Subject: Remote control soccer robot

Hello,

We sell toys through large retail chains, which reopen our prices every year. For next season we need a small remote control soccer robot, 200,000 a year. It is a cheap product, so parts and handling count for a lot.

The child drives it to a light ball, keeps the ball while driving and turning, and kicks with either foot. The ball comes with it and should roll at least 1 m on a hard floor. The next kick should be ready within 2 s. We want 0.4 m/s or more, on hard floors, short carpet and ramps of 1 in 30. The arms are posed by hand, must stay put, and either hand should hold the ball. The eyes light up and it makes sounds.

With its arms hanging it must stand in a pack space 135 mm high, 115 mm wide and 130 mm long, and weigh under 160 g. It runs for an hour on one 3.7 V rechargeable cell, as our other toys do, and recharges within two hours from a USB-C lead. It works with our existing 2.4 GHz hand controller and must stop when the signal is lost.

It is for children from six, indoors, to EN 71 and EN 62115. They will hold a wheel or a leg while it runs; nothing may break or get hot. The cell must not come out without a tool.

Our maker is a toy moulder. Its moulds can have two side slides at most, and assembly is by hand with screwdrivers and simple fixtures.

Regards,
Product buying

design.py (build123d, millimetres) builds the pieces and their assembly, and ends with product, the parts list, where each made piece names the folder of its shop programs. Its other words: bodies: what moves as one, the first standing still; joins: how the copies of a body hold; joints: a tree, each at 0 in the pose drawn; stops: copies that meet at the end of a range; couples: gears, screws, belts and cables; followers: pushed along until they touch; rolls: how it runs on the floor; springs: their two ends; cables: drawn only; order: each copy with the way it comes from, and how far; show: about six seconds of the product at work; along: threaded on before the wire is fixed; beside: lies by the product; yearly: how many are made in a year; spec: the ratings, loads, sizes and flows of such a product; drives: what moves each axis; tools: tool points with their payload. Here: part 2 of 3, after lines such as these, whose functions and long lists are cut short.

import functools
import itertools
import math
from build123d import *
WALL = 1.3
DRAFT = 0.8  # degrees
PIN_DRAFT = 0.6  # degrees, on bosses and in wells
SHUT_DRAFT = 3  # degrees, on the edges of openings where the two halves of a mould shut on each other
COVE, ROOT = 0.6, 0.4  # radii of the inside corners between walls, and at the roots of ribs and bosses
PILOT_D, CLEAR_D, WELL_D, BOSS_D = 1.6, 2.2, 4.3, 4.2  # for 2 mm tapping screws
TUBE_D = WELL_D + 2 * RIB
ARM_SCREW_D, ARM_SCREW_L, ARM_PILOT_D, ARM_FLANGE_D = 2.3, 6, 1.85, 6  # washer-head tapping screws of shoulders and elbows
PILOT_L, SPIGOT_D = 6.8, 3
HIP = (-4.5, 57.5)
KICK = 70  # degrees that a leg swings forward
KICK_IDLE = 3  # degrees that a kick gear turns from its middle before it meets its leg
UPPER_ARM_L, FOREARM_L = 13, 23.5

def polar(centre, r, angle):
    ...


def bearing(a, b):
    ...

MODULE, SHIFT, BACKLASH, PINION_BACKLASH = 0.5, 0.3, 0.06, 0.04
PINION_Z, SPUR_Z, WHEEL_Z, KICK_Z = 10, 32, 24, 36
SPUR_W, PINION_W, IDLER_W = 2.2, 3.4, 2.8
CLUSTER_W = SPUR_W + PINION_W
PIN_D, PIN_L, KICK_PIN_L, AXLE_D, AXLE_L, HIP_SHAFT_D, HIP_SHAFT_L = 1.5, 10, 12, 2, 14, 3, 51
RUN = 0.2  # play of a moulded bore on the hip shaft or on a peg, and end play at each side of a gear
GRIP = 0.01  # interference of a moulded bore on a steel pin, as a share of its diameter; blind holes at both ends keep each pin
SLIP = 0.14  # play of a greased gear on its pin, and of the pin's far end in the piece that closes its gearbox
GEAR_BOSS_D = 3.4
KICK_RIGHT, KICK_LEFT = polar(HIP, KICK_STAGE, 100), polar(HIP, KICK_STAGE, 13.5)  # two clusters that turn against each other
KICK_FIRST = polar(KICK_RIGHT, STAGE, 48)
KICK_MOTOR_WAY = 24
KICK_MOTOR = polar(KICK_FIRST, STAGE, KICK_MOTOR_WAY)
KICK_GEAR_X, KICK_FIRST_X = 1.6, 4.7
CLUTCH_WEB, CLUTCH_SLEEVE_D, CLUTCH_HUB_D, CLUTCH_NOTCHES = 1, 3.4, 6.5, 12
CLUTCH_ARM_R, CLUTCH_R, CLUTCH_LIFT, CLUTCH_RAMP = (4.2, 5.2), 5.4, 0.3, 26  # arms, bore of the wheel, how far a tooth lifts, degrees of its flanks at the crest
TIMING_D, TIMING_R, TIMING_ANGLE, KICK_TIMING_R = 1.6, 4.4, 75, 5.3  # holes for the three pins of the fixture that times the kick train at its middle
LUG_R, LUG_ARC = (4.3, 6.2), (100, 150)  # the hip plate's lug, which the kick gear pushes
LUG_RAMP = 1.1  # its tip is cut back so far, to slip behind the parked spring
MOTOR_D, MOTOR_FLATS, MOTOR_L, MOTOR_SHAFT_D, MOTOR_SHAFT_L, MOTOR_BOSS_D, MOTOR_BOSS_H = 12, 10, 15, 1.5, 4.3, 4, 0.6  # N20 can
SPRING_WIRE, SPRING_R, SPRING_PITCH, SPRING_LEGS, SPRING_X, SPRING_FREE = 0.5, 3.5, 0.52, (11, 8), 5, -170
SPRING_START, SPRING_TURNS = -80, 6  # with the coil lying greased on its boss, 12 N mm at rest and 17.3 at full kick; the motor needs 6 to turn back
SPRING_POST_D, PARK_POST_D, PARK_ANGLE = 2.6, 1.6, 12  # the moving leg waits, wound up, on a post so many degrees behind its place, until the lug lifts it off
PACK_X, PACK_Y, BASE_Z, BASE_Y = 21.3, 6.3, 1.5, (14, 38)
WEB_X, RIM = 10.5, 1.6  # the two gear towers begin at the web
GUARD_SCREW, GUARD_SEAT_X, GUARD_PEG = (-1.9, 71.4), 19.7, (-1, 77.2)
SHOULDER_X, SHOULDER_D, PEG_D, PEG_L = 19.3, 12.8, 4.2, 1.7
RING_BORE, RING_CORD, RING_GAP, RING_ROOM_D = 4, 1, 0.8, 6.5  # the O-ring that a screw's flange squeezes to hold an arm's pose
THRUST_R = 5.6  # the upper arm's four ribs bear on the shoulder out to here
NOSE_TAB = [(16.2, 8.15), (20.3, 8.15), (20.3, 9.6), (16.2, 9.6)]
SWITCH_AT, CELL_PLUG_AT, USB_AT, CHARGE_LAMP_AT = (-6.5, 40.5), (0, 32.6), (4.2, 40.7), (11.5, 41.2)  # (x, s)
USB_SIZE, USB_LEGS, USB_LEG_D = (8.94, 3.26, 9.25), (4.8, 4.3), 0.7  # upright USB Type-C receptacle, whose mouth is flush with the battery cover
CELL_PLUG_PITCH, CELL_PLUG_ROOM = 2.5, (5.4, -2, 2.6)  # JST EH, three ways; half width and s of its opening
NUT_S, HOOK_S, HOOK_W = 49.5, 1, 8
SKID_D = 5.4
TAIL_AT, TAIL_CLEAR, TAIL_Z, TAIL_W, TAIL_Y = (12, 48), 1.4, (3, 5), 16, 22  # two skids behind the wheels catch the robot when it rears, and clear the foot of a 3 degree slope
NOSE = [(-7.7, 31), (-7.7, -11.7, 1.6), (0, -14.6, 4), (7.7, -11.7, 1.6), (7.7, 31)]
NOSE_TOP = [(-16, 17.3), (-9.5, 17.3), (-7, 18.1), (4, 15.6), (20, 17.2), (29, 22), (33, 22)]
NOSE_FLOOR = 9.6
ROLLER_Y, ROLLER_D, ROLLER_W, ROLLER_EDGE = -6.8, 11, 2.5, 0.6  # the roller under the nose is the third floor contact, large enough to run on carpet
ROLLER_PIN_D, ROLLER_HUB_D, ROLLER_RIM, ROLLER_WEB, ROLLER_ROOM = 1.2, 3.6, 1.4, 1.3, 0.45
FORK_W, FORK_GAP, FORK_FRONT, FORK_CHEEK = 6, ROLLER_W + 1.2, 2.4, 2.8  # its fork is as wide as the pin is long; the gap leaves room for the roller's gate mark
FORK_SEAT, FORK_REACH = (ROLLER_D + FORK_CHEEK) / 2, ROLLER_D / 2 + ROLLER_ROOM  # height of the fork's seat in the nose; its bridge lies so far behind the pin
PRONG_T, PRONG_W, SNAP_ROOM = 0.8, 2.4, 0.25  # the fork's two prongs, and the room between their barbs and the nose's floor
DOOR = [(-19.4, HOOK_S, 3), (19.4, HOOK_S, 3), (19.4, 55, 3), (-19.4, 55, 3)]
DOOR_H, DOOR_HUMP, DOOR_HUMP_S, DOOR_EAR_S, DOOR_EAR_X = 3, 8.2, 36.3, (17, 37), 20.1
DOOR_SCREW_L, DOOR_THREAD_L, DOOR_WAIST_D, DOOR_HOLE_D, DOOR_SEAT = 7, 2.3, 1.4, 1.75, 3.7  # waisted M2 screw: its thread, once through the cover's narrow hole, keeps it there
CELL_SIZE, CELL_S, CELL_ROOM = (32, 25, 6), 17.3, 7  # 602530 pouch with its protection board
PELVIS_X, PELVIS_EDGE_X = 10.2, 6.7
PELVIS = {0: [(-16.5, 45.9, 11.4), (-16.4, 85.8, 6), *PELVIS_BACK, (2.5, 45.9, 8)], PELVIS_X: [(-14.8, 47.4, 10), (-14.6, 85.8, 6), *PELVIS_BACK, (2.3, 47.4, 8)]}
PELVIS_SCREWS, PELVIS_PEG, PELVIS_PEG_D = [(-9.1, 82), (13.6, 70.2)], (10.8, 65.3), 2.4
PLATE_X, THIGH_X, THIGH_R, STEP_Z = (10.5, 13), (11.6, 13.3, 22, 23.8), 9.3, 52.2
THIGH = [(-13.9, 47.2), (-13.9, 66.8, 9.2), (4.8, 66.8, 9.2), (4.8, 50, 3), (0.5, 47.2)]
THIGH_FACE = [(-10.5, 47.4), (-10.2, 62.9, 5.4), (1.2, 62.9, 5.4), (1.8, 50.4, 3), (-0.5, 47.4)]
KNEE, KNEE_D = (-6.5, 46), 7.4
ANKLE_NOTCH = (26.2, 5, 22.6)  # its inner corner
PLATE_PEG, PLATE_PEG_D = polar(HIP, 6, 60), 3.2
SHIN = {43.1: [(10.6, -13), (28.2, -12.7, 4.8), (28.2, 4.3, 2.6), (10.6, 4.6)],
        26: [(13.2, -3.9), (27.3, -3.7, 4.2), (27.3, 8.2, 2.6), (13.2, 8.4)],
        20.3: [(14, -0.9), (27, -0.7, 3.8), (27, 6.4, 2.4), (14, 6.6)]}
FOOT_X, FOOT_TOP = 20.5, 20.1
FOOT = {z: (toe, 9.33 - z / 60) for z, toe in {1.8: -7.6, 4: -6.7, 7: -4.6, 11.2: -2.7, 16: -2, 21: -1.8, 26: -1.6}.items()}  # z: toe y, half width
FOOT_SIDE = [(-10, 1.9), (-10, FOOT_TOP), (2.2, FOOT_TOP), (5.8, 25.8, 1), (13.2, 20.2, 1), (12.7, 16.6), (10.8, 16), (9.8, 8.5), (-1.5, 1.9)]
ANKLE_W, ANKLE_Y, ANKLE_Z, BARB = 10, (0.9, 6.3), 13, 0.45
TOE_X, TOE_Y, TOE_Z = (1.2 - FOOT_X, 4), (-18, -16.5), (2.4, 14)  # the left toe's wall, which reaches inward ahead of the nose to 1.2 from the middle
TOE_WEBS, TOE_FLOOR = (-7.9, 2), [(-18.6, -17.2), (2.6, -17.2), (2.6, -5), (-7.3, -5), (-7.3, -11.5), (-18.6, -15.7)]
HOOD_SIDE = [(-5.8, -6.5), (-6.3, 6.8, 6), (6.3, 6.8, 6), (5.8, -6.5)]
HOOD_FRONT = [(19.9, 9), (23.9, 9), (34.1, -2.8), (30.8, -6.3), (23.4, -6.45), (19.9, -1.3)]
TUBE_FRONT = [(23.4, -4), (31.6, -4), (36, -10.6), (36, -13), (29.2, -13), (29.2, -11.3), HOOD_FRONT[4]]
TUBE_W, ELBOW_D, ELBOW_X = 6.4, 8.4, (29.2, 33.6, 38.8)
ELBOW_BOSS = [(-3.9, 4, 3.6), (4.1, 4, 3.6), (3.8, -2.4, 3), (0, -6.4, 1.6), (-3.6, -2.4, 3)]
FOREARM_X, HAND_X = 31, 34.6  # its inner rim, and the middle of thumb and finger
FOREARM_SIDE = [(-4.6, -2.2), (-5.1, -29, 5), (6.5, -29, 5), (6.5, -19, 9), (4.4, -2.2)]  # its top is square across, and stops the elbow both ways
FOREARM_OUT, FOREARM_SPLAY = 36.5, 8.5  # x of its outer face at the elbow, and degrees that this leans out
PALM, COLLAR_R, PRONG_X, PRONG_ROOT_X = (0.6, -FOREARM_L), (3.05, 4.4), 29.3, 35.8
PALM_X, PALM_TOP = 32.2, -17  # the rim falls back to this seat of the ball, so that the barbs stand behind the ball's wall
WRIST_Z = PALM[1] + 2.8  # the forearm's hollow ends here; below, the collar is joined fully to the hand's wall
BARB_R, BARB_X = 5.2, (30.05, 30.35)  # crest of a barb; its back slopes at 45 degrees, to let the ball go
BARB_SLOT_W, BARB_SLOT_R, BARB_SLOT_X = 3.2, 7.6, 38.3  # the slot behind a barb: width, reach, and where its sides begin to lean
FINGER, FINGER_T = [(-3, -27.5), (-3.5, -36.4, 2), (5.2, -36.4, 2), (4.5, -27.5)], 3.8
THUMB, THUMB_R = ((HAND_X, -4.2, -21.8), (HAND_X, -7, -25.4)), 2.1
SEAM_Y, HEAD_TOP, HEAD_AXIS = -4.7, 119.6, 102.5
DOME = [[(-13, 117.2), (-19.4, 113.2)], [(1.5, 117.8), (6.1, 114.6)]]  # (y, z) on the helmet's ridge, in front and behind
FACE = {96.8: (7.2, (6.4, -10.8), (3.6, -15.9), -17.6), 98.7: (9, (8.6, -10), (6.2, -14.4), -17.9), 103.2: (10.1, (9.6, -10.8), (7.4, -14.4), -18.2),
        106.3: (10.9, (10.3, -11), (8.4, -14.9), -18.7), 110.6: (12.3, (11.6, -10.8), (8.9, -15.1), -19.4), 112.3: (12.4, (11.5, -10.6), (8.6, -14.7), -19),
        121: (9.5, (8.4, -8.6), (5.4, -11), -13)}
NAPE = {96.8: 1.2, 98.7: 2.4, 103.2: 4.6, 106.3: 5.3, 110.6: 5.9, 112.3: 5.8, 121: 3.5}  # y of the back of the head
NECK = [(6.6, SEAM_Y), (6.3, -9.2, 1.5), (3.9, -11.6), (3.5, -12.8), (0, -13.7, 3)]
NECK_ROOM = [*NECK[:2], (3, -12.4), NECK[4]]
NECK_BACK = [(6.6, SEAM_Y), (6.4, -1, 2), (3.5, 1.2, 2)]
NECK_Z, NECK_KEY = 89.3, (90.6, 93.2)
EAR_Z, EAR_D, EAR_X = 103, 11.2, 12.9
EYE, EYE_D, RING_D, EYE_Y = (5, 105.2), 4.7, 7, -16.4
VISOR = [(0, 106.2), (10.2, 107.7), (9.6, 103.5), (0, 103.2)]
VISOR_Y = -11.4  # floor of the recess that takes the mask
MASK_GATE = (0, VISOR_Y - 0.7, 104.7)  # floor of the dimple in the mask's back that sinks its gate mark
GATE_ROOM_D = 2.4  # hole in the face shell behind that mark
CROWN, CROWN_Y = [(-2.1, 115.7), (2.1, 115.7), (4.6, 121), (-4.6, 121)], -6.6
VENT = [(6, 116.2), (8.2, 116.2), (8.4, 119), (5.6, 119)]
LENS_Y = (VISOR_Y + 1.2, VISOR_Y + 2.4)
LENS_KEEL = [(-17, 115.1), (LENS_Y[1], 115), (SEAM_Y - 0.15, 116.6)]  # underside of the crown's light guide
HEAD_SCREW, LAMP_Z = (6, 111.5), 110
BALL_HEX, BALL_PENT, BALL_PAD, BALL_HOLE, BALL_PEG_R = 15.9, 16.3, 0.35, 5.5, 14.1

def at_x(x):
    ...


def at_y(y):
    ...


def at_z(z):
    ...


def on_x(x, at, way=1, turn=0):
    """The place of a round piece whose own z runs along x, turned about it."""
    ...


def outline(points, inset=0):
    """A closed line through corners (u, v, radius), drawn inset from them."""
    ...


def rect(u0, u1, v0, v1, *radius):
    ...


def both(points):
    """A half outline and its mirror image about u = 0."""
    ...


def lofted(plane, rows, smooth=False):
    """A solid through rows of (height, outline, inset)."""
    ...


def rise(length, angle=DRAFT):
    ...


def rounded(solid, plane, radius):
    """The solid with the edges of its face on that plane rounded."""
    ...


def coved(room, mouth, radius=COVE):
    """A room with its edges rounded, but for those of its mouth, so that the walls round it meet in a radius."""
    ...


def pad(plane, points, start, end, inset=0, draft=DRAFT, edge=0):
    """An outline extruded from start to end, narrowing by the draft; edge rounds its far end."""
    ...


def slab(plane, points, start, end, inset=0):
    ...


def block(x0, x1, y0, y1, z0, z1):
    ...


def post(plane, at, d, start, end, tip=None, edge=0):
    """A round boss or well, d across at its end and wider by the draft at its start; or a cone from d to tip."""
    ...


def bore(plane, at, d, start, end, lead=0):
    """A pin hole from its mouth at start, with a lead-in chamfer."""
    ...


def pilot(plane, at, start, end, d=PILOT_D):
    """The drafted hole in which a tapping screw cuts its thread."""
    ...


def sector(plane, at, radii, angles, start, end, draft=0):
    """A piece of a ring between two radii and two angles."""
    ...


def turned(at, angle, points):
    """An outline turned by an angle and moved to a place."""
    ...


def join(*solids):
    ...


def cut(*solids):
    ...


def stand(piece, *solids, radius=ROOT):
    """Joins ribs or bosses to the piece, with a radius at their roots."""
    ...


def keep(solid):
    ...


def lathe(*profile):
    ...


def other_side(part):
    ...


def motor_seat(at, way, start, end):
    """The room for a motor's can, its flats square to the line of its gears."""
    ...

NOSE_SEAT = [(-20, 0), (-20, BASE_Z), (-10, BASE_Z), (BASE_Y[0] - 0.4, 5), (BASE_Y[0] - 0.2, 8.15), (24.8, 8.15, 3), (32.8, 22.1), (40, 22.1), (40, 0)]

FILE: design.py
@functools.cache
def make_nose():
    room = [(x, 36) if y > 30 else (x, y, max(*r, WALL + COVE + 0.4)) for x, y, *r in NOSE]
    socket = rect(-FORK_W / 2, FORK_W / 2, ROLLER_Y - PRONG_W / 2, ROLLER_Y + PRONG_W / 2)
    under = NOSE_FLOOR - 1.45
    slot = math.sqrt(under * (ROLLER_D - under)) + ROLLER_ROOM  # half the roller's length where it enters the floor, and its room
    with BuildPart() as nose:
        join(pad(at_z, NOSE, BASE_Z - 0.5, 23, draft=PIN_DRAFT))
        cut(slab(at_x, [*NOSE_TOP, (33, 30), (-16, 30)], -10, 10), slab(at_x, NOSE_SEAT, -10, 10))
        cut(pad(at_z, room, 24, NOSE_FLOOR, WALL + 0.1, PIN_DRAFT, COVE), pad(at_z, room, 0, under, WALL, PIN_DRAFT, COVE))
        stand(nose, pad(at_z, rect(-6.8, 6.8, 20.5, 22), NOSE_FLOOR - 0.5, 15.5))
        join(pad(at_z, rect(-4.5, 4.5, 1, 2.2), NOSE_FLOOR - 0.5, NOSE_FLOOR + 1.6), *(slab(at_x, NOSE_TAB, way * 7, way * (WEB_X - 0.15)) for way in (1, -1)))  # tabs
        # Socket of the roller's fork, whose two sides reach down over the ends of the pin, and the slot for the roller's top
        stand(nose, pad(at_z, socket, NOSE_FLOOR - 1, ROLLER_D / 2 - ROLLER_PIN_D / 2, -WALL - 0.1))
        cut(pad(at_z, rect(-FORK_W / 2, FORK_W / 2, ROLLER_Y - 3, ROLLER_Y + 3), 4, FORK_SEAT, -0.2, PIN_DRAFT), pad(at_z, socket, FORK_SEAT - 0.5, NOSE_FLOOR + 0.5, -0.13, PIN_DRAFT),
            pad(at_z, rect(-FORK_GAP / 2 - RUN, FORK_GAP / 2 + RUN, ROLLER_Y - slot, ROLLER_Y + slot, 1.2), FORK_SEAT - 0.5, NOSE_FLOOR + 0.8, draft=PIN_DRAFT))
    return nose.part


def fork_cheek():
    """Side outline of the roller's fork; it tapers to the bridge."""
    low, flat, rear = FORK_SEAT - FORK_CHEEK, PRONG_W / 2, FORK_REACH + WALL
    taper = rise(rear - flat, SHUT_DRAFT + 1)
    return [(-FORK_FRONT, FORK_SEAT), (-FORK_FRONT, low, 1), (flat, low), (rear, low + taper), (rear, FORK_SEAT - taper), (flat, FORK_SEAT)]


def make_roller_fork():
    """Two cheeks carry the roller's pin and meet behind it; two prongs snap through the nose's floor."""
    outer, inner, under = FORK_W / 2, FORK_W / 2 - PRONG_T, NOSE_FLOOR + SNAP_ROOM
    prong = [(inner - 0.3, FORK_SEAT - 0.5), (outer, FORK_SEAT - 0.5), (outer, under), (outer + BARB, under), (outer + BARB, under + 0.3), (outer - 0.3, under + 1.4),
             (inner, under + 1.4), (inner, FORK_SEAT, 0.25), (inner - 0.3, FORK_SEAT)]
    plan = both([(outer, -FORK_FRONT), (outer, PRONG_W / 2), (outer - rise(FORK_REACH), FORK_REACH + WALL, WALL + COVE)])
    gap = both([(FORK_GAP / 2, -FORK_FRONT - 1), (FORK_GAP / 2 - rise(FORK_REACH + FORK_FRONT, PIN_DRAFT), FORK_REACH, COVE)])
    with BuildPart() as fork:
        join(slab(at_x, fork_cheek(), -FORK_W, FORK_W))
        keep(slab(at_z, plan, 0, NOSE_FLOOR))
        cut(slab(at_z, gap, 0, NOSE_FLOOR))
        join(*(slab(at_y, [(way * p[0], *p[1:]) for p in prong], -PRONG_W / 2, PRONG_W / 2) for way in (1, -1)))
        cut(bore(at_x, (0, ROLLER_D / 2), ROLLER_PIN_D * (1 - GRIP), outer, -outer, 0.2))
    return fork.part


def make_roller():
    """Hard, with round edges, so that it slides sideways when the robot turns; one side is hollow."""
    side, web = ROLLER_W / 2, ROLLER_WEB - ROLLER_W / 2
    with BuildPart() as roller:
        Cylinder(ROLLER_D / 2, ROLLER_W)
        fillet(roller.edges().filter_by(GeomType.CIRCLE), ROLLER_EDGE)
        hollow = post(at_z, (0, 0), ROLLER_D - 2 * ROLLER_RIM, side, web) - post(at_z, (0, 0), ROLLER_HUB_D, web, side)
        cut(rounded(hollow.solid(), at_z(web), COVE), *(bore(at_z, (0, 0), ROLLER_PIN_D + SLIP, way * side, 0, 0.2) for way in (1, -1)))
    return roller.part


@functools.cache
def make_tail_skid():
    """Two slippery domes on a fork whose tongue lies in the base, trapped between the shells."""
    (x, y), r, wall = TAIL_AT, SKID_D / 2 + 0.3, BASE_Y[1] + 0.2
    plan = both([(TAIL_W / 2, TAIL_Y, 1), (TAIL_W / 2, wall), (x - 1, wall, 1), (x + r, y - 2, 3), (x + r, y + r, r), (x - 5, y + r, 3), (x - 8, y - 3, 2)])
    with BuildPart() as tail:
        join(pad(at_z, plan, *TAIL_Z, edge=0.4), pad(at_z, rect(1 - TAIL_W / 2, TAIL_W / 2 - 1, wall - WALL - 1.7, wall - WALL - 0.5), TAIL_Z[1] - 0.5, TAIL_Z[1] + 1.8, edge=0.3))
        join(*(post(at_z, (way * x, y), SKID_D, TAIL_Z[0] + 0.5, TAIL_CLEAR, edge=1.5) for way in (1, -1)))
        cut(*(post(at_z, (way * x, y), 2.4, TAIL_Z[1] + 1, TAIL_CLEAR + 1.6, edge=0.8) for way in (1, -1)))
    return tail.part


@functools.cache
def make_battery_cover():
    """Lies on z = 0, which is the back of the column; y runs down it."""
    hump = rect(-19, 19, HOOK_S + 0.5, DOOR_HUMP_S + 1, 3)
    with BuildPart() as door:
        join(pad(at_z, DOOR, 0, DOOR_H, draft=2, edge=0.8))
        stand(door, pad(at_z, hump, 1.5, DOOR_HUMP, draft=9, edge=1))
        for way in (1, -1):  # ribbed grips that reach round the column
            ear = [(DOOR_EAR_S[0], 2.4), (DOOR_EAR_S[0] + 0.5, -3), (DOOR_EAR_S[0] + 4, -6.3), (DOOR_EAR_S[1] - 2.5, -6.3), (DOOR_EAR_S[1], -3), (DOOR_EAR_S[1] + 0.3, 2.4)]
            grip = [(way * x, z) for x, z in ((18, 0), (DOOR_EAR_X + 0.1, 0), (DOOR_EAR_X + 0.2, -7), (DOOR_EAR_X + 1.65, -7), (DOOR_EAR_X + 1.5, 0.2), (19.8, 2), (18, 2))]
            join(slab(at_y, grip, 10, 45) & slab(at_x, [(s + (0.8 if s < 25 else -0.8) * (z > 0), z) for s, z in ear], -30, 30))
            cut(*(pad(at_x, rect(DOOR_EAR_S[0] + 5, DOOR_EAR_S[1] - 4, z - 0.5, z + 0.5, 0.45), way * 24, way * (DOOR_EAR_X + 1.1)) for z in (-4.8, -2.9, -1)))
        # Inside
        cut(pad(at_z, rect(-CELL_SIZE[0] / 2 - 0.6, CELL_SIZE[0] / 2 + 0.6, CELL_S - 13.1, DOOR_HUMP_S - 1.2, COVE + 0.2), -1, CELL_ROOM, edge=COVE),
            pad(at_z, rect(-CELL_PLUG_ROOM[0], CELL_PLUG_ROOM[0], CELL_PLUG_AT[1], CELL_PLUG_AT[1] + CELL_PLUG_ROOM[2] + 0.6, 0.5), -1, 3.5),  # room for the cell's plug
            pad(at_z, rect(-18, 18, DOOR_HUMP_S + 1.2, 53.6, 1.5), -1, DOOR_H - WALL, edge=COVE))
        join(*(pad(at_z, rect(way * 12.5, way * 17, CELL_S + 13, CELL_S + 14.2), CELL_ROOM + 0.5, 2) for way in (1, -1)), post(at_z, (0, NUT_S), TUBE_D - 1.2, DOOR_H - 0.5, 0),
             post(at_z, (0, NUT_S), TUBE_D, DOOR_H - 0.5, DOOR_SEAT + 1.6, edge=0.4),
             slab(at_x, [(HOOK_S + 1.4, 0), (HOOK_S, 0), (HOOK_S, -1.5), (HOOK_S - 1.3, -1.5), (HOOK_S - 1.3, -2.6), (HOOK_S + 1.35, -2.6)], -HOOK_W / 2, HOOK_W / 2))
        cut(post(at_z, (0, NUT_S), WELL_D, DOOR_SEAT + 2, DOOR_SEAT), bore(at_z, (0, NUT_S), DOOR_HOLE_D, DOOR_SEAT, 0, 0.2), post(at_z, (0, NUT_S), 2.6, -1, DOOR_THREAD_L + 0.2))
        cut(pad(at_z, rect(SWITCH_AT[0] - 2.4, SWITCH_AT[0] + 2.4, SWITCH_AT[1] - 1.1, SWITCH_AT[1] + 1.7, 0.5), 5, 0), post(at_z, CHARGE_LAMP_AT, 1.8, 5, 0),
            pad(at_z, turned(USB_AT, 0, rect(-USB_SIZE[0] / 2 - 0.4, USB_SIZE[0] / 2 + 0.4, -USB_SIZE[1] / 2 - 0.35, USB_SIZE[1] / 2 + 0.7, 1.4)), 5, 0))
    return door.part


# ---- Head
def head_level(z, back):
    """The chin and the end of the neck rise from the seam by the draft."""
    return Plane((0, SEAM_Y, z), x_dir=(1, 0, 0), z_dir=(0, rise(1) * (-1 if back else 1) * (z < 98.5), 1)).location * Pos(0, -SEAM_Y)


def face_rows(wall=0, back=False):
    """Plans of one half of the head, which reach past the seam."""
    rows, past = [], (-1 if back else 1) * 2.3
    for z, (wide, jaw, corner, ridge) in FACE.items():
        beside = (wide - 0.3, SEAM_Y + 0.55 * (NAPE[z] - SEAM_Y), 3.5) if back else (*jaw, 2.2)
        half = [(wide + (wide - beside[0]) * abs(past / (beside[1] - SEAM_Y)), SEAM_Y + past), beside, *([(0.55 * wide, NAPE[z], 3.5)] if back else [(*corner, 1.8), (0, ridge, 1.8)])]
        low = z == min(FACE)
        rows.append((z + (wall if low else 0.55 * wall if z < 100 else 0), both(half), 0.6 * wall if low else wall))
    return rows


def own_side(back):
    return block(-20, 20, SEAM_Y, 15 if back else -25, 80, 125)


def skull(wall=0, back=False):
    """Half of the head: facets below, a dome above."""
    r, way = HEAD_TOP - HEAD_AXIS, -1 if back else 1
    arc = [(r, SEAM_Y + 0.3 * way), *((z - HEAD_AXIS, y) for y, z in DOME[back])]
    arc = [(u - wall * k, v + wall * way * m) for (u, v), k, m in zip(arc, (1, 0.85, 0.6), (0, 0.55, 0.8))]
    far, near = arc[2][1] - 2 * way, SEAM_Y + 3 * way
    line = [Edge.make_three_point_arc(*arc), *Wire.make_polygon([arc[2], (arc[2][0] - 3, far), (0, far), (0, near), (arc[0][0], near), arc[0]], False).edges()]
    dome = Solid.revolve(Face(Pos(0, 0, HEAD_AXIS) * Rot(0, 90, 0) * Wire(line)), 360, Axis((0, 0, HEAD_AXIS), (0, 1, 0)))
    half = lofted(lambda z: head_level(z, back), face_rows(wall, back)) - (block(-20, 20, -25, 15, 111.2 - 0.3 * wall, 125) - dome)
    if wall:
        return half
    half = (half & own_side(back)).solid()
    crest = [e for e in half.faces().filter_by(GeomType.REVOLUTION).edges() if abs(e.center().Y - SEAM_Y) > 0.05]
    return half.fillet(3, crest)


def neck(points, back, wall=0, through=0.5):
    """Half of the neck; its room reaches past the seam and through its end."""
    past = 2.3 * (-1 if back else 1) * bool(wall)
    (wide, _), (x, y, _) = points[:2]
    plan = both([(wide + (wide - x) * abs(past / (y - SEAM_Y)), SEAM_Y + past), *points[1:]])
    return slab(at_z, plan, NECK_Z - 1, min(FACE) + 0.5 + 2 * wall, wall).split(Plane(head_level(NECK_Z - through * bool(wall), back)), Keep.TOP)


def ear(way):
    """A slightly domed disc on the seam, whose rear half laps over the back of the head."""
    disc = lathe((0, 9), (EAR_D / 2 + 0.45, 9), (EAR_D / 2, EAR_X - 0.25), (0, EAR_X + 0.05))
    disc = on_x(0, (SEAM_Y, EAR_Z), way, 90) * rounded(disc.solid(), at_z(EAR_X - 0.25), 0.6)
    return disc - [pad(at_y, both([(9.2, 103.5), (9.3, 104.5), (10.7, 109), (10.7, 112)]), SEAM_Y + 1, -12), pad(at_y, rect(-9.35, 9.35, 95, 103), SEAM_Y, -12, draft=-DRAFT),
                   pad(at_y, both([(9.35, 95), (9.35, 99.8), *((row[0], z) for z, row in FACE.items() if 100 < z < 111)]), SEAM_Y, 2, -0.04, -DRAFT)]


UNDER_BROW = both([*VISOR[:2], (VISOR[1][0], 95)])


def cheek(way):
    return Plane((way * EYE[0], EYE_Y + 0.2, EYE[1]), z_dir=(way * 0.45, -1, 0))


def visor(start, end, grow=0):
    """The band across the eyes with the two round rims under it; it narrows from start to end."""
    band = pad(at_y, both(VISOR), start, end, -grow, PIN_DRAFT)
    under_brow = pad(at_y, UNDER_BROW, start, end, -grow, PIN_DRAFT)
    rim = RING_D + 2 * grow
    return band.fuse(*(post(at_y, (way * EYE[0], EYE[1]), rim, start, end, rim - 2 * rise(end - start, PIN_DRAFT)) & under_brow for way in (1, -1)))


@functools.cache
def make_face_shell():
    with BuildPart() as face:
        join(skull(), neck(NECK, False))
        cut(skull(WALL), neck(NECK_ROOM, False, WALL))
        join(pad(at_y, rect(-12, 12, 100.3, 109), -20, VISOR_Y + 1.2) & skull(0.5), ear(1), ear(-1),
             *(post(at_y, (way * HEAD_SCREW[0], HEAD_SCREW[1]), BOSS_D - 0.2, -19, SEAM_Y + 0.7) & skull(0.6).fuse(block(-12, 12, -8, 0, 105, 116)) for way in (1, -1)))
        vents = [[(way * x, z) for x, z in VENT] for way in (1, -1)]
        join(*(pad(at_y, vent, -14, SEAM_Y - 1.2, -1.1) & skull(0.6) for vent in vents), *(pad(at_y, rect(way * 3.8, way * 13, 108, 118), -20, -12.2) & skull(0.55) for way in (1, -1)))
        crown = pad(at_y, CROWN, -18, SEAM_Y + 1, -0.1)
        cut(visor(-20, VISOR_Y, 0.1), crown - (skull(0.35) & block(-9, 9, CROWN_Y, 0, 110, 125)), *(pad(at_y, vent, -14, -7.1) for vent in vents))
        cut(*(bore(at_y, (way * EYE[0], EYE[1]), EYE_D + 0.1, VISOR_Y - 0.5, VISOR_Y + 2) & slab(at_y, UNDER_BROW, VISOR_Y - 1, VISOR_Y + 3, 0.03) for way in (1, -1)),
            *(pilot(at_y, (way * HEAD_SCREW[0], HEAD_SCREW[1]), SEAM_Y + 0.7, SEAM_Y + 0.7 - PILOT_L) for way in (1, -1)),
            block(-8, 8, SEAM_Y - 0.85, SEAM_Y + 1, NECK_KEY[0] + 0.05, NECK_KEY[1] + 0.1), bore(at_y, MASK_GATE[::2], GATE_ROOM_D, VISOR_Y - 0.5, VISOR_Y + 2))
    return face.part


@functools.cache
def make_head_back():
    screws = [(way * HEAD_SCREW[0], HEAD_SCREW[1]) for way in (1, -1)]
    with BuildPart() as back:
        join(skull(back=True), neck(NECK_BACK, True))
        cut(skull(WALL, True), neck(NECK_BACK, True, WALL))
        join(*(post(at_y, at, TUBE_D, 6, SEAM_Y + 0.1) & skull(0.3, True).fuse(block(-9.5, 9.5, -8, -2, 107, 115)) for at in screws))
        cut(*(post(at_y, at, WELL_D, 8, SEAM_Y + 2) for at in screws), block(-8, 8, SEAM_Y - 1, SEAM_Y + 0.85, NECK_KEY[0] + 0.05, NECK_KEY[1] + 0.1))
        cut(*(bore(at_y, at, BOSS_D - 0.05, SEAM_Y, SEAM_Y + 0.7, 0.45) for at in screws), *(bore(at_y, at, CLEAR_D, SEAM_Y, SEAM_Y + 3) for at in screws))
    return back.part


@functools.cache
def make_eye_mask():
    front = [(0, -17.8), (7.6, -14.2), (10, VISOR_Y - 0.9)]
    with BuildPart() as mask:
        join(slab(at_z, both([*front, (10, VISOR_Y)]), 100, 110))
        for way in (1, -1):  # a rim round each eye, sloping back with the cheek
            rim = post(at_y, (way * EYE[0], EYE[1]), RING_D - 0.35, VISOR_Y, -20).split(cheek(way), Keep.BOTTOM)
            join(rounded(rim, cheek(way), 0.5))
        keep(visor(VISOR_Y, -20, -0.04))
        cut(*(post(at_y, (way * EYE[0], EYE[1]), EYE_D - 0.05, VISOR_Y + 1, -20) for way in (1, -1)), post(at_y, MASK_GATE[::2], 1.8, VISOR_Y + 1, MASK_GATE[1]))
    return mask.part

@functools.cache
def make_lens():
    """One milky moulding carries the lamp's light to both eyes and the crown."""
    y0, y1 = LENS_Y
    with BuildPart() as lens:
        join(slab(at_y, both([(7.4, 102.6, 1), (7.4, 107.8, 1), (1.9, 108.6), (1.9, 115.5)]), y0, y1))
        for way in (1, -1):
            eye = post(at_y, (way * EYE[0], EYE[1]), EYE_D, y0 + 0.5, -20, EYE_D - 0.2).split(cheek(way).offset(0.1), Keep.BOTTOM)
            join(rounded(eye, cheek(way).offset(0.1), 1.2) & pad(at_y, UNDER_BROW, y1, -20, 0.06))
        guide = pad(at_y, both([(2.15, 114), (4.75, 121)]), SEAM_Y, -17) & slab(at_x, [*LENS_KEEL, (LENS_KEEL[2][0], 122), (-17, 122)], -6, 6)
        join(guide & skull(WALL + 0.05), post(at_y, (0, LAMP_Z), 5, y0 + 0.5, SEAM_Y - 0.3))
        cut(bore(at_y, (0, LAMP_Z), 3.08, SEAM_Y - 0.3, y1 - 0.3, 0.2), *(post(at_y, (way * EYE[0], EYE[1] - 0.3), 1.7, y1 + 1, EYE_Y + 2.2) for way in (1, -1)))
    return lens.part


# ---- Pelvis and legs
def pelvis_drum(start, wall):
    return lofted(at_x, [(start, PELVIS[0], wall), (PELVIS_EDGE_X - 0.3 * wall, PELVIS[0], wall + 0.12), (PELVIS_X - wall, PELVIS[PELVIS_X], 0.8 * wall + 0.5)])


@functools.cache
def pelvis_half():
    with BuildPart() as half:
        join(pelvis_drum(0, 0))
        cut(rounded(pelvis_drum(-1, WALL), at_x(PELVIS_X - WALL), 2 * COVE))
        # Inside
        stand(half, post(at_x, HIP, 2 * SPRING_R - SPRING_WIRE - 0.9, PELVIS_X - 1, KICK_GEAR_X + IDLER_W + RUN),
              post(at_x, SPRING_POST, SPRING_POST_D, PELVIS_X - 1, KICK_GEAR_X + IDLER_W / 2, edge=0.3),  # reaches in beside the kick gear, which keeps the spring's leg on it
              post(at_x, PARK_POST, PARK_POST_D, PELVIS_X - 1, KICK_GEAR_X + IDLER_W + RUN))
        cut(bore(at_x, HIP, HIP_SHAFT_D * (1 - GRIP), PELVIS_X, 0, 0.3), sector(at_x, HIP, (LUG_R[0] - 0.3, LUG_R[1] + 0.3), (LUG_ARC[0] - KICK, LUG_ARC[1]), PELVIS_X - 2, PELVIS_X + 1),
            bore(at_x, GUARD_SCREW, SPIGOT_D + 0.12, PELVIS_X, PELVIS_X - 2, 0.3),
            slab(at_x, turned(PELVIS_PEG, bearing(GUARD_SCREW, PELVIS_PEG), rect(-PELVIS_PEG_D / 2 - 0.3, PELVIS_PEG_D / 2 + 0.3, -PELVIS_PEG_D / 2, PELVIS_PEG_D / 2, 1.1)), PELVIS_X - 2, PELVIS_X + 1, -SLIP / 2))
    return half.part


def spring_post(d, angle, along):
    """A post against the outside of the spring's leg that leaves the coil at this angle."""
    return polar(polar(HIP, SPRING_R + SPRING_WIRE / 2 + d / 2 + 0.02, angle), along, angle + 90)


SPRING_END = LUG_ARC[0] + math.degrees(math.acos((SPRING_R + SPRING_WIRE / 2) / LUG_R[0]))  # where the moving leg leaves the coil to lie on the lug
SPRING_POST, PARK_POST = spring_post(SPRING_POST_D, SPRING_START, SPRING_LEGS[0] - 1), spring_post(PARK_POST_D, SPRING_END + PARK_ANGLE, 1.7 - SPRING_LEGS[1])
KICK_CLUSTERS = {"first": (KICK_FIRST, KICK_FIRST_X - CLUTCH_WEB - CLUSTER_W, KICK_FIRST_X), "right": (KICK_RIGHT, SPUR_W / 2 - CLUSTER_W, SPUR_W / 2),
                 "left": (KICK_LEFT, -SPUR_W / 2, CLUSTER_W - SPUR_W / 2)}  # place, and from x to x


@functools.cache
def make_pelvis_left():
    with BuildPart() as half:
        add(pelvis_half())
        stand(half, *(post(at_x, at, GEAR_BOSS_D + 1.4 * (at == KICK_FIRST), PELVIS_X - 1, x1 + RUN) for at, x0, x1 in KICK_CLUSTERS.values()))
        join(*(post(at_x, at, BOSS_D - 0.2, PELVIS_X - 1, -0.7) for at in PELVIS_SCREWS),
             *(pad(at_x, turned(at, angle, rect(0, 3.5, -1.7, 1.7)), PELVIS_X - 1, 0) & pelvis_drum(0, 0.4) for at, angle in zip(PELVIS_SCREWS, (90, 0))),
             *(pad(at_x, turned(KICK_MOTOR, KICK_MOTOR_WAY, rect(-0.75, 0.75, way * 3.7, way * 7)), PELVIS_X - 1, 0.05) for way in (1, -1)))
        cut(*(bore(at_x, at, PIN_D * (1 - GRIP), x1 + RUN, (x0 + x1 + KICK_PIN_L) / 2, 0.2) for at, x0, x1 in KICK_CLUSTERS.values()), *(pilot(at_x, at, -0.7, PILOT_L - 0.7) for at in PELVIS_SCREWS))
        cut(*(bore(at_x, at, TIMING_D, PELVIS_X, PELVIS_X - 2, 0.3) for at in TIMING_PINS))
    return half.part


@functools.cache
def make_pelvis_right():
    with BuildPart() as half:
        add(pelvis_half())
        stand(half, *(post(at_x, at, GEAR_BOSS_D, PELVIS_X - 1, -x0 + RUN) for at, x0, x1 in KICK_CLUSTERS.values()))
        join(*(post(at_x, at, TUBE_D, PELVIS_X - 1, 0.1) for at in PELVIS_SCREWS), post(at_x, KICK_MOTOR, MOTOR_D + 2.1, PELVIS_X - 1, 2.3) & pelvis_drum(0, 0.4))
        join(sector(at_x, KICK_MOTOR, (MOTOR_D / 2 + 0.5, MOTOR_D / 2 + 2), (0, 90), PELVIS_X - 1, 2.3) & pelvis_drum(0, 0.4))  # joins the motor's seat fully to the corner
        cut(*(bore(at_x, at, PIN_D + SLIP, -x0 + RUN, (KICK_PIN_L - x0 - x1) / 2 + 0.3, 0.2) for at, x0, x1 in KICK_CLUSTERS.values()),
            *(post(at_x, at, WELL_D, PELVIS_X + 1, 2) for at in PELVIS_SCREWS), motor_seat(KICK_MOTOR, KICK_MOTOR_WAY, PELVIS_X + 1, 2))
        cut(*(bore(at_x, at, BOSS_D - 0.05, 0, 0.7, 0.45) for at in PELVIS_SCREWS), *(bore(at_x, at, CLEAR_D, 0, 3) for at in PELVIS_SCREWS))
        mirror(about=Plane.YZ, mode=Mode.REPLACE)
    return half.part


@functools.cache
def make_hip_plate_left():
    with BuildPart() as plate:
        join(slab(at_x, [(HIP[0] - THIGH_R, STEP_Z + 0.2, 0.6), (HIP[0] - THIGH_R, HIP[1] + THIGH_R, THIGH_R - 0.1), (HIP[0] + THIGH_R, HIP[1] + THIGH_R, THIGH_R - 0.1),
                         (HIP[0] + THIGH_R, STEP_Z + 0.2, 0.6)], *PLATE_X))
        # Hub, driving lug and peg
        join(bore(at_x, HIP, 6, PELVIS_X + 0.1, THIGH_X[1]), sector(at_x, HIP, LUG_R, LUG_ARC, PLATE_X[0] + 0.5, KICK_GEAR_X, PIN_DRAFT), post(at_x, PLATE_PEG, PLATE_PEG_D - SLIP, PLATE_X[1] - 0.5, PLATE_X[1] + 3, PLATE_PEG_D - SLIP, edge=0.3))
        cut(bore(at_x, HIP, HIP_SHAFT_D + RUN, PELVIS_X + 0.1, THIGH_X[1] + 1, 0.3),
            lofted(at_x, [(x, turned(HIP, LUG_ARC[0], rect(3, 8, -2, back)), 0) for x, back in ((KICK_GEAR_X + IDLER_W + RUN, 0), (KICK_GEAR_X - 0.1, LUG_RAMP))]))
    return plate.part


def make_hip_plate_right():
    return other_side(make_hip_plate_left())


def shin_plane(z):
    """The shin's top and bottom lean by the draft."""
    return Plane((FOOT_X, 0, z), x_dir=(1, 0, rise(1) * (-1 if z > 40 else 1 if z < 23 else 0)), z_dir=(rise(1) * (1 if z > 40 else -1 if z < 23 else 0), 0, 1)).shift_origin((FOOT_X, 0, z))


def shin(rows):
    return lofted(shin_plane, [(z, [(p[0] - FOOT_X, *p[1:]) for p in points], inset) for z, points, inset in rows])


@functools.cache
def make_leg_left():
    """Thigh, knee and shin in one, open on the inner side."""
    top, calf, ankle = SHIN
    opened = {z: [p if len(p) > 2 else (p[0] - 4, p[1] + math.copysign(0.15, p[1])) for p in points] for z, points in SHIN.items()}
    with BuildPart() as leg:
        thigh = lofted(at_x, [(THIGH_X[0], THIGH, 0), (THIGH_X[2], THIGH, 0.17), (THIGH_X[3], THIGH_FACE, 0)])
        join(thigh)
        cut(block(0, THIGH_X[1], -20, 10, STEP_Z, 70), pad(at_x, [(-12.2, 46), (-7.2, 52.2, 1), (-1, 48.6), (-1, 46)], 26, THIGH_X[2]))
        join(pad(at_x, rect(-12.6, 2, 43, 48), THIGH_X[0], THIGH_X[2] + 0.6), post(at_x, KNEE, KNEE_D, 18, 23.8, edge=0.4))
        cut(post(at_x, KNEE, 4.2, 25, 23))
        join(shin([(top + 1.2, [(p[0] - (len(p) < 3), *p[1:]) for p in SHIN[top]], 1), *((z, points, 0) for z, points in SHIN.items())]))
        cut(shin([(top - 0.2, opened[top], WALL + 0.1), (calf + 0.2, opened[calf], WALL + 0.1), (ankle + WALL, [(p[0], p[1] + (0.6 if p[1] > 0 else -0.6), *p[2:]) for p in opened[ankle]], WALL + 0.1)]))
        cut(pad(at_x, rect(ANKLE_NOTCH[1], 12, ankle - 1, ANKLE_NOTCH[2], 0.5), 29, ANKLE_NOTCH[0], draft=2))
        # Rooms, hub and ankle catches
        cut(pad(at_x, [(-12.5, STEP_Z + 0.1), (-12.5, 65.4, 7.8), (3.4, 65.4, 7.8), (3.4, STEP_Z + 0.1)], 10, THIGH_X[2] - 1.2), post(at_x, (HIP[0], HIP[1] + 0.6), 9, 15, THIGH_X[3] - WALL),
            pad(at_x, rect(-11.2, 0.6, 44.4, STEP_Z - 1.1, 1), 10, THIGH_X[2] - 1.2))
        join(post(at_x, HIP, 5.4, THIGH_X[3] - 0.8, THIGH_X[1]), post(at_x, PLATE_PEG, PLATE_PEG_D + 2, THIGH_X[3] - 1, THIGH_X[1]) & thigh,
             pad(at_x, turned(HIP, bearing(HIP, PLATE_PEG), rect(2, 4.2, -1.4, 1.4)), THIGH_X[3] - 0.8, THIGH_X[1], draft=PIN_DRAFT))
        cut(post(at_x, HIP, HIP_SHAFT_D + SLIP, THIGH_X[1], THIGH_X[3] + 0.1), bore(at_x, PLATE_PEG, PLATE_PEG_D, THIGH_X[1], THIGH_X[1] + 3, 0.3),
            post(at_x, PLATE_PEG, PLATE_PEG_D - 0.4, THIGH_X[1] + 2, THIGH_X[2] - 1.5))
        for y, way in zip(ANKLE_Y, (1, -1)):
            catch = [(0, ankle + 0.6), (0, ANKLE_Z - 0.05), (-BARB, ANKLE_Z - 0.05), (-BARB, ANKLE_Z - 0.6), (0.3, ANKLE_Z - 2.2), (1.25, ANKLE_Z - 2.2), (1.25, ankle + 0.6)]
            join(pad(at_x, [(y + way * u, z) for u, z in catch], FOOT_X - ANKLE_W / 2, FOOT_X + ANKLE_W / 2, draft=PIN_DRAFT))
    return leg.part


def make_leg_right():
    return other_side(make_leg_left())


def boot(inset=0, rear=16):
    rows = [(z - 1.5 * (inset > 0) * (z < 2), toe + 0.2 * inset * (3 < z < 9), half) for z, (toe, half) in FOOT.items()]
    return lofted(at_z, [(z, [(-half, toe + 1, 2), (0, toe - 0.2, 25), (half, toe + 1, 2), (half, rear - rise(z)), (-half, rear - rise(z))], inset) for z, toe, half in rows], not inset)


@functools.cache
def make_foot_left():
    with BuildPart() as foot:
        join(boot() & slab(at_x, FOOT_SIDE, -12, 12))
        fillet([e for e in foot.edges() if abs(e.center().Z - FOOT_TOP) < 0.01 and e.center().Y < 1.8], 0.8)
        join(pad(at_z, rect(*TOE_X, *TOE_Y, 0.6), *TOE_Z), pad(at_z, TOE_FLOOR, TOE_Z[0], TOE_Z[0] + WALL),
             *(pad(at_z, rect(x, x + WALL, TOE_Y[1] - 0.5, -0.5), *TOE_Z) for x in TOE_WEBS))  # toe, open above
        cut(boot(WALL, 12.7) & block(-12, 12, -12, 20, 0, FOOT_TOP - WALL), pad(at_z, rect(-7.5, 7.5, -5, 9.3, 1.5), 27, FOOT_TOP), pad(at_z, rect(-6.4, 6.4, -5, -0.3), 27, FOOT_TOP - 0.55, draft=3))
        # Socket of the ankle
        join(pad(at_z, rect(-ANKLE_W / 2 - 1.3, ANKLE_W / 2 + 1.3, -0.7, ANKLE_Y[1] + 1.3), FOOT_TOP - 0.5, ANKLE_Z),
             pad(at_z, rect(-ANKLE_W / 2 - 0.6, ANKLE_W / 2 + 0.6, -5, 0), FOOT_TOP - 1, ANKLE_Z) & boot(0.6),  # joins it fully to the instep
             *(pad(at_z, rect(way * (ANKLE_W / 2 + 0.15), way * (ANKLE_W / 2 + 1.25), -5, ANKLE_Y[0]), ANKLE_Z + 0.5, 8.5) & boot(0.6) for way in (1, -1)))
        cut(pad(at_z, rect(-ANKLE_W / 2 - 0.1, ANKLE_W / 2 + 0.1, ANKLE_Y[0] - 0.1, ANKLE_Y[1] + 0.1), FOOT_TOP + 0.5, ANKLE_Z - 0.01, draft=PIN_DRAFT))
    return foot.part


def make_foot_right():
    return other_side(make_foot_left())


# ---- Arms
@functools.cache
def make_upper_arm_left():
    """Shoulder guard and upper arm in one, open on the inner side."""
    elbow = (0, -UPPER_ARM_L)
    hood_room = [(15, 9), *HOOD_FRONT[1:4], (15, -6.6)]
    tube_room = [(18, -2), (30.3, -2), *TUBE_FRONT[2:3], (36, -15), (18, -15)]
    webs = [post(at_x, (0, 0), PEG_D + 0.2, 33, SHOULDER_X),  # the boss of the shoulder peg and its four ribs
            *(pad(at_x, turned((0, 0), a, rect(1.5, THRUST_R + 0.5 * (a == 90), -0.7, 0.7)), 34, SHOULDER_X, draft=PIN_DRAFT) for a in (0, 90, 180, 270))]
    with BuildPart() as room:
        join(pad(at_x, [(y, z - 2 * (z < 0), *(r - 0.3 for r in radius)) for y, z, *radius in HOOD_SIDE], SHOULDER_X + 0.1, 36, 1.2) & slab(at_y, hood_room, -9, 9, 1.25))
        cut(*webs)
    with BuildPart() as arm:
        join(pad(at_x, [(y, z - 2 * (z < 0), *r) for y, z, *r in HOOD_SIDE], 19, 36) & slab(at_y, HOOD_FRONT, -9, 9))
        fillet([e for e in arm.edges() if e.center().X > 24.8 and e.center().Z > -6.2], 0.6)
        tube = pad(at_x, rect(-TUBE_W / 2, TUBE_W / 2, -20, 0), 23, 38) & slab(at_y, TUBE_FRONT, -9, 9)
        join(tube.fillet(2.4, [e for e in tube.edges() if e.center().X > 33 and abs(e.center().Y) > 2 and -9 < e.center().Z < -5]), post(at_x, elbow, ELBOW_D, ELBOW_X[0], ELBOW_X[1], ELBOW_D - 0.1))
        cut(coved(pad(at_x, rect(-TUBE_W / 2 + 1.15, TUBE_W / 2 - 1.15, elbow[1], -4), 20, 38) & slab(at_y, tube_room, -9, 9, 1.9) & block(0, ELBOW_X[1] - PEG_L, -9, 9, -20, 0), at_x(20)),
            post(at_x, elbow, RING_ROOM_D, 28, ELBOW_X[1] - PEG_L), post(at_x, elbow, ELBOW_D + 0.3, 40, ELBOW_X[1]))
        inside = slab(at_y, hood_room, -9, 9, 0.6)
        join(bore(at_x, (0, 0), PEG_D, SHOULDER_X - PEG_L - RING_GAP, SHOULDER_X + 1), *(web & inside for web in webs))
        cut(coved(room.part, at_x(SHOULDER_X + 0.1)))
        cut(pilot(at_x, (0, 0), SHOULDER_X - PEG_L - RING_GAP, SHOULDER_X + 6, ARM_PILOT_D), bore(at_x, elbow, PEG_D + RUN, ELBOW_X[1], 28, 0.3),
            slab(at_x, rect(-1.4, 1.4, -6.1, -4.4, 0.4), 31.8, 36))
    return arm.part


def make_upper_arm_right():
    return other_side(make_upper_arm_left())


FOREARM_FACE = Plane((FOREARM_OUT, 0, 0), z_dir=(1, 0, rise(1, FOREARM_SPLAY)))


def barb_slot(way):
    """In the hollow of the hand its sides and far end lean, since the halves of the mould shut on each other there."""
    rows = []
    for x in (44, BARB_SLOT_X, BARB_X[1]):
        lean = rise(max(BARB_SLOT_X - x, 0), SHUT_DRAFT - PIN_DRAFT)
        half, near, far = BARB_SLOT_W / 2 - lean, PALM[1] + way * (COLLAR_R[1] - 0.45), PALM[1] + way * (BARB_SLOT_R - lean)
        rows.append((x, [(PALM[0] + u, *p) for u, *p in both([(half, near), (half, far, half - 0.15)])], rise(44 - x, PIN_DRAFT)))
    return lofted(at_x, rows)


def prong_slit(way, side):
    """Frees one side of a prong, which tapers like the slot behind it."""
    def slit(x):
        half = BARB_SLOT_W / 2 - 0.1 - rise(BARB_SLOT_X - x, SHUT_DRAFT) - rise(x - 28, PIN_DRAFT)
        return rect(PALM[0] + side * half, PALM[0] + side * 2.5, PALM[1] + way * 1.6, PALM[1] + way * 4.6)
    return lofted(at_x, [(x, slit(x), rise(x - 28, PIN_DRAFT)) for x in (28, PRONG_ROOT_X)])


@functools.cache
def make_forearm_left():
    """Forearm and hand in one; two springy prongs of the collar in the palm grip a six-sided opening of the ball."""
    root, tip = map(Vector, THUMB)
    with BuildPart() as arm:
        join(rounded(lofted(at_x, [(x, FOREARM_SIDE, rise(x - HAND_X)) for x in (FOREARM_X, HAND_X, 44)]).split(FOREARM_FACE, Keep.BOTTOM), FOREARM_FACE, 1.3))
        join(pad(at_x, ELBOW_BOSS, ELBOW_X[1], ELBOW_X[2], edge=0.7), post(at_x, PALM, 8.6, 39.2, 42, 6.6, edge=0.4),
             *(pad(at_x, FINGER, HAND_X, HAND_X + way * FINGER_T / 2, draft=3, edge=1.4) for way in (1, -1)))
        with BuildSketch(Plane((root + tip) / 2, x_dir=tip - root, z_dir=(tip - root).cross(Vector(1, 0, 0)))):  # thumb
            SlotCenterToCenter((tip - root).length, 2 * THUMB_R)
            Rectangle(30, 10, align=(Align.CENTER, Align.MIN), mode=Mode.INTERSECT)
        revolve(axis=Axis(root, tip - root))
        room = pad(at_x, [(y, -4.5 if z > -4 else z, *r) for y, z, *r in FOREARM_SIDE], 30, 44, 1.2) & pad(at_x, rect(-9, 9, WRIST_Z, 0), 30, 44)
        cut(room.split(FOREARM_FACE.offset(-WALL), Keep.BOTTOM), post(at_x, (0, 0), ELBOW_D + 0.4, 29, ELBOW_X[1]))
        cut(slab(at_y, [(28, -4), (FOREARM_X - 0.1, -4), (PALM_X, PALM_TOP), (PALM_X, -31), (28, -31)], -9, 9))
        join(post(at_x, PALM, 2 * COLLAR_R[1], 40, FOREARM_X, 2 * COLLAR_R[1] - 0.24), *(sector(at_x, PALM, (COLLAR_R[0] + 0.1, COLLAR_R[1] - 0.1), (k - w, k + w), FOREARM_X + 0.5, PRONG_X + 0.5 * (w > 30))
                                                                                for k, w in ((0, 42), (90, 18), (180, 42), (270, 18))))
        cut(post(at_x, PALM, 2 * COLLAR_R[0], 28, 39.8))
        for way in (1, -1):  # each barb is moulded through the slot behind it
            cut(barb_slot(way), prong_slit(way, 1), prong_slit(way, -1))
            barb = [(PRONG_X, 3.6), (PRONG_X, 4.4), *((x, BARB_R) for x in BARB_X), (BARB_X[1] + BARB_R - 3.6, 3.6)]
            join(slab(at_y, [(x, PALM[1] + way * r) for x, r in barb], PALM[0] - 1, PALM[0] + 1))
        # Elbow peg: its screw seats on its end and turns with it
        join(bore(at_x, (0, 0), PEG_D, ELBOW_X[1] - PEG_L - RING_GAP, ELBOW_X[1] + 1))
        cut(pilot(at_x, (0, 0), ELBOW_X[1] - PEG_L - RING_GAP, ELBOW_X[2] - 1.2, ARM_PILOT_D))
    return arm.part


def make_forearm_right():
    return other_side(make_forearm_left())


# ---- Ball
PHI = (1 + math.sqrt(5)) / 2


def facets(a, b):
    return [Vector(*(v[(k + j) % 3] for j in range(3))).normalized() for v in ((0, s * a, t * b) for s in (1, -1) for t in (1, -1)) for k in range(3)]


PENTAGONS = facets(1, PHI)
HEXAGONS = facets(PHI, 1 / PHI) + [Vector(*v).normalized() for v in itertools.product((1, -1), repeat=3)]
BALL_PEGS = [polar((0, 0), BALL_PEG_R, a) for a in (-21, 58, 159, 238)]
BALL_OPENINGS = [opening for way in (1, -1) for opening in ((Vector(way, -way * PHI, 0).normalized(), BALL_PENT, BALL_HOLE - 1, 5),
                                                            (Vector(way * PHI, way / PHI, 0).normalized(), BALL_HEX, BALL_HOLE, 6))]  # on the seam: facet, height, radius, sides


def facet(way, height):
    """The plane of a facet, its x toward a corner; facets on the seam lean by the draft."""
    near = sorted((n for n in PENTAGONS + HEXAGONS if 0.7 < n.dot(way) < 0.99), key=lambda n: -n.dot(way))
    second = max(near[1:], key=lambda n: n.dot(near[0]))
    corner = sum(((n - way * n.dot(way)).normalized() for n in (near[0], second)), Vector())
    normal = way + Vector(0, 0, rise(1) * (abs(way.Z) < 0.01))
    return Plane(way * height, x_dir=corner - normal * corner.dot(normal) / normal.dot(normal), z_dir=normal)


def polygon(r, sides):
    return [polar((0, 0), r, 360 * k / sides) for k in range(sides)]


def ball_facets(inset):
    body = block(-20, 20, -20, 20, -inset, 20)
    for way, height in [*((w, BALL_PENT) for w in PENTAGONS), *((w, BALL_HEX) for w in HEXAGONS)]:
        body = body.split(facet(way, height - inset), Keep.BOTTOM) if way.Z > -0.01 else body
    return body


def ball_skin(inset=0):
    """Half a ball, its pentagons raised."""
    pads = [lofted(facet(w, BALL_PENT - inset).offset, [(-0.1, polygon(5.85, 5), 0), (BALL_PAD, polygon(4.95, 5), 0)]) & block(-20, 20, -20, 20, -inset, 20) for w in PENTAGONS if w.Z > -0.01]
    return ball_facets(inset).fuse(*pads)


def seam_opening(way, height, r, sides):
    """An opening that the seam halves; its upright sides lean, since the halves of the mould shut beside them."""
    plane, spread = facet(way, height), rise(r, SHUT_DRAFT) * 1.6
    rim = [polar((0, 0), r + spread * (plane.from_local_coords(p).Z < -1), 360 * k / sides) for k, p in enumerate(polygon(r, sides))]
    return slab(plane.offset, rim, -3, 2)


def ball_half(top_hole):
    with BuildPart() as half:
        join(ball_skin())
        cut(coved(ball_facets(WALL), at_z(-WALL), WALL))
        for at in BALL_PEGS:
            stand(half, post(at_z, at, 3.6, 10, 0) & ball_facets(0.5))
        cut(*(seam_opening(*opening) for opening in BALL_OPENINGS))
        way = Vector(top_hole / PHI, 0, PHI).normalized()
        cut(Solid.extrude(Face(facet(way, BALL_HEX - 3) * outline(polygon(BALL_HOLE, 6))).moved(Pos(way.X * 3, 0, 0)), (0, 0, 8)))
    return half.part


@functools.cache
def make_ball_half_pegs():
    with BuildPart() as half:
        add(ball_half(1))
        join(*(post(at_z, at, 1.5, 0.5, -2, 1.5, edge=0.3) for at in BALL_PEGS))
    return half.part


@functools.cache
def make_ball_half_sockets():
    with BuildPart() as half:
        add(ball_half(-1))
        cut(*(bore(at_z, at, 1.66, 0, 2.5, 0.2) for at in BALL_PEGS))
        mirror(about=Plane.XY, mode=Mode.REPLACE)
    return half.part


# ---- Wheels
def teeth(count, shift, addendum=1, backlash=BACKLASH):
    """An involute gear's face, with a tooth on +x."""
    pitch, angle = MODULE * count / 2, math.radians(20)
    base, root, tip = pitch * math.cos(angle), pitch + MODULE * (shift - 1.25), pitch + MODULE * (shift + addendum)
    thick = MODULE * (math.pi / 2 + 2 * shift * math.tan(angle)) - backlash
    def half(r):
        roll = math.acos(min(base / r, 1))
        return math.degrees(thick / (2 * pitch) + math.tan(angle) - angle - math.tan(roll) + roll)
    low = max(base, root + 0.12)
    radii = (low, (low + tip) / 2, tip)
    edges = []
    for k in range(count):
        a = 360 * k / count
        up, down = ([polar((0, 0), r, a + side * half(r)) for r in radii] for side in (-1, 1))
        feet = [polar((0, 0), root, a + turn + side * (half(low) + math.degrees(0.06 / root))) for turn, side in ((0, -1), (0, 1), (360 / count, -1))]
        edges += [Edge.make_line(feet[0], up[0]), Edge.make_three_point_arc(*up), Edge.make_line(up[2], down[2]), Edge.make_three_point_arc(*down[::-1]),
                  Edge.make_line(down[0], feet[1]), Edge.make_line(feet[1], feet[2])]
    return Face(Wire(edges))


def pinion_teeth():
    return teeth(PINION_Z, SHIFT, backlash=PINION_BACKLASH)


@functools.cache
def make_pinion():
    with BuildPart() as pinion:
        extrude(pinion_teeth(), IDLER_W)
        cut(bore(at_z, (0, 0), MOTOR_SHAFT_D * (1 - 1.5 * GRIP), 0, IDLER_W, 0.2))
    return pinion.part


@functools.cache
def make_cluster_gear():
    with BuildPart() as gear:
        extrude(teeth(SPUR_Z, -SHIFT), SPUR_W)
        extrude(pinion_teeth().moved(Pos(0, 0, SPUR_W)), PINION_W)
        cut(bore(at_z, (0, 0), PIN_D + SLIP, 0, CLUSTER_W, 0.2), post(at_z, (0, 0), 12, -1, 0.8) - post(at_z, (0, 0), 4.4, 1, -2))
        cut(*(bore(at_z, polar((0, 0), TIMING_R, TIMING_ANGLE + a), TIMING_D, 0, SPUR_W) for a in (0, 180)))
    return gear.part


def clutch_tooth(angle, tip):
    """A tooth of the clutch, or the notch that takes it: a narrow crest between two ramps."""
    crest, half = 0.15, 1.5
    side = [(CLUTCH_ARM_R[0] + 0.15, half), (tip - rise(half - crest, CLUTCH_RAMP), half), (tip, crest)]
    return turned((0, 0), angle, [*side, *((r, -v) for r, v in side[::-1])])


@functools.cache
def make_clutch_wheel():
    wide = CLUTCH_WEB + SPUR_W
    with BuildPart() as gear:
        extrude(teeth(SPUR_Z, -SHIFT), wide)
        cut(bore(at_z, (0, 0), 2 * CLUTCH_R, wide, CLUTCH_WEB), bore(at_z, (0, 0), CLUTCH_SLEEVE_D + SLIP, CLUTCH_WEB, 0, 0.3),
            *(slab(at_z, clutch_tooth(360 * k / CLUTCH_NOTCHES, CLUTCH_R + CLUTCH_LIFT + 0.02), CLUTCH_WEB, wide) for k in range(CLUTCH_NOTCHES)))
    return gear.part


@functools.cache
def make_clutch_pinion():
    """One arm trails and one leads, so that it slips alike both ways."""
    span = (CLUTCH_WEB, CLUTCH_WEB + SPUR_W)
    with BuildPart() as gear:
        extrude(pinion_teeth().moved(Pos(0, 0, span[1])), PINION_W)
        join(bore(at_z, (0, 0), CLUTCH_SLEEVE_D, 0, span[1]), bore(at_z, (0, 0), CLUTCH_HUB_D, *span), slab(at_z, rect(-0.8, 0.8, 2, CLUTCH_ARM_R[1] - 0.3), *span),
             sector(at_z, (0, 0), CLUTCH_ARM_R, (-20, 200), *span), *(slab(at_z, clutch_tooth(a, CLUTCH_R + CLUTCH_LIFT), *span) for a in (0, 180)))
        cut(bore(at_z, (0, 0), PIN_D + SLIP, 0, CLUTCH_WEB + CLUSTER_W, 0.2))
    return gear.part


@functools.cache
def make_idler_gear():
    with BuildPart() as gear:
        extrude(teeth(SPUR_Z, -SHIFT), IDLER_W)
        cut(bore(at_z, (0, 0), PIN_D + SLIP, 0, IDLER_W, 0.2), *(post(at_z, (0, 0), 12, z0, z1) - post(at_z, (0, 0), 4.4, z1 + (z1 - z0), 2 * z0 - z1) for z0, z1 in ((-1, 0.7), (IDLER_W + 1, IDLER_W - 0.7))))
    return gear.part


KICK_WINDOW = LUG_ARC[1] - LUG_ARC[0] + 2 * (KICK + KICK_IDLE) + 2  # degrees: the lug clears it even if its leg is still up when the other kicks


@functools.cache
def make_kick_gear():
    with BuildPart() as gear:
        extrude(teeth(KICK_Z, -SHIFT), IDLER_W)
        join(bore(at_z, (0, 0), 5, 0.1 - KICK_GEAR_X, 1))
        cut(bore(at_z, (0, 0), HIP_SHAFT_D + SLIP, IDLER_W, -3, 0.3), bore(at_z, (-KICK_TIMING_R, 0), TIMING_D, IDLER_W, -1, 0.3),
            sector(at_z, (0, 0), (LUG_R[0] - 0.25, LUG_R[1] + 0.25), (-KICK_WINDOW / 2, KICK_WINDOW / 2), -1, IDLER_W + 1))
    return gear.part


RIM_D, TYRE_STRETCH = 16.4, 0.03
WHEEL_TEETH_W, TYRE_Z = 3.5, (4.3, 8.2)  # along the wheel from the inner face of its gear
FLANGE_D, TYRE_KEY = (17.8, 18.6), (1.6, 0.6)  # the tyre lies between two flanges; two keys, so wide and high, turn it


def tyre_key(angle, r):
    wide, high = TYRE_KEY
    return turned((0, 0), angle, [(r - 0.4, -wide / 2 - 0.1), (r + high, -wide / 2), (r + high, wide / 2), (r - 0.4, wide / 2 + 0.1)])
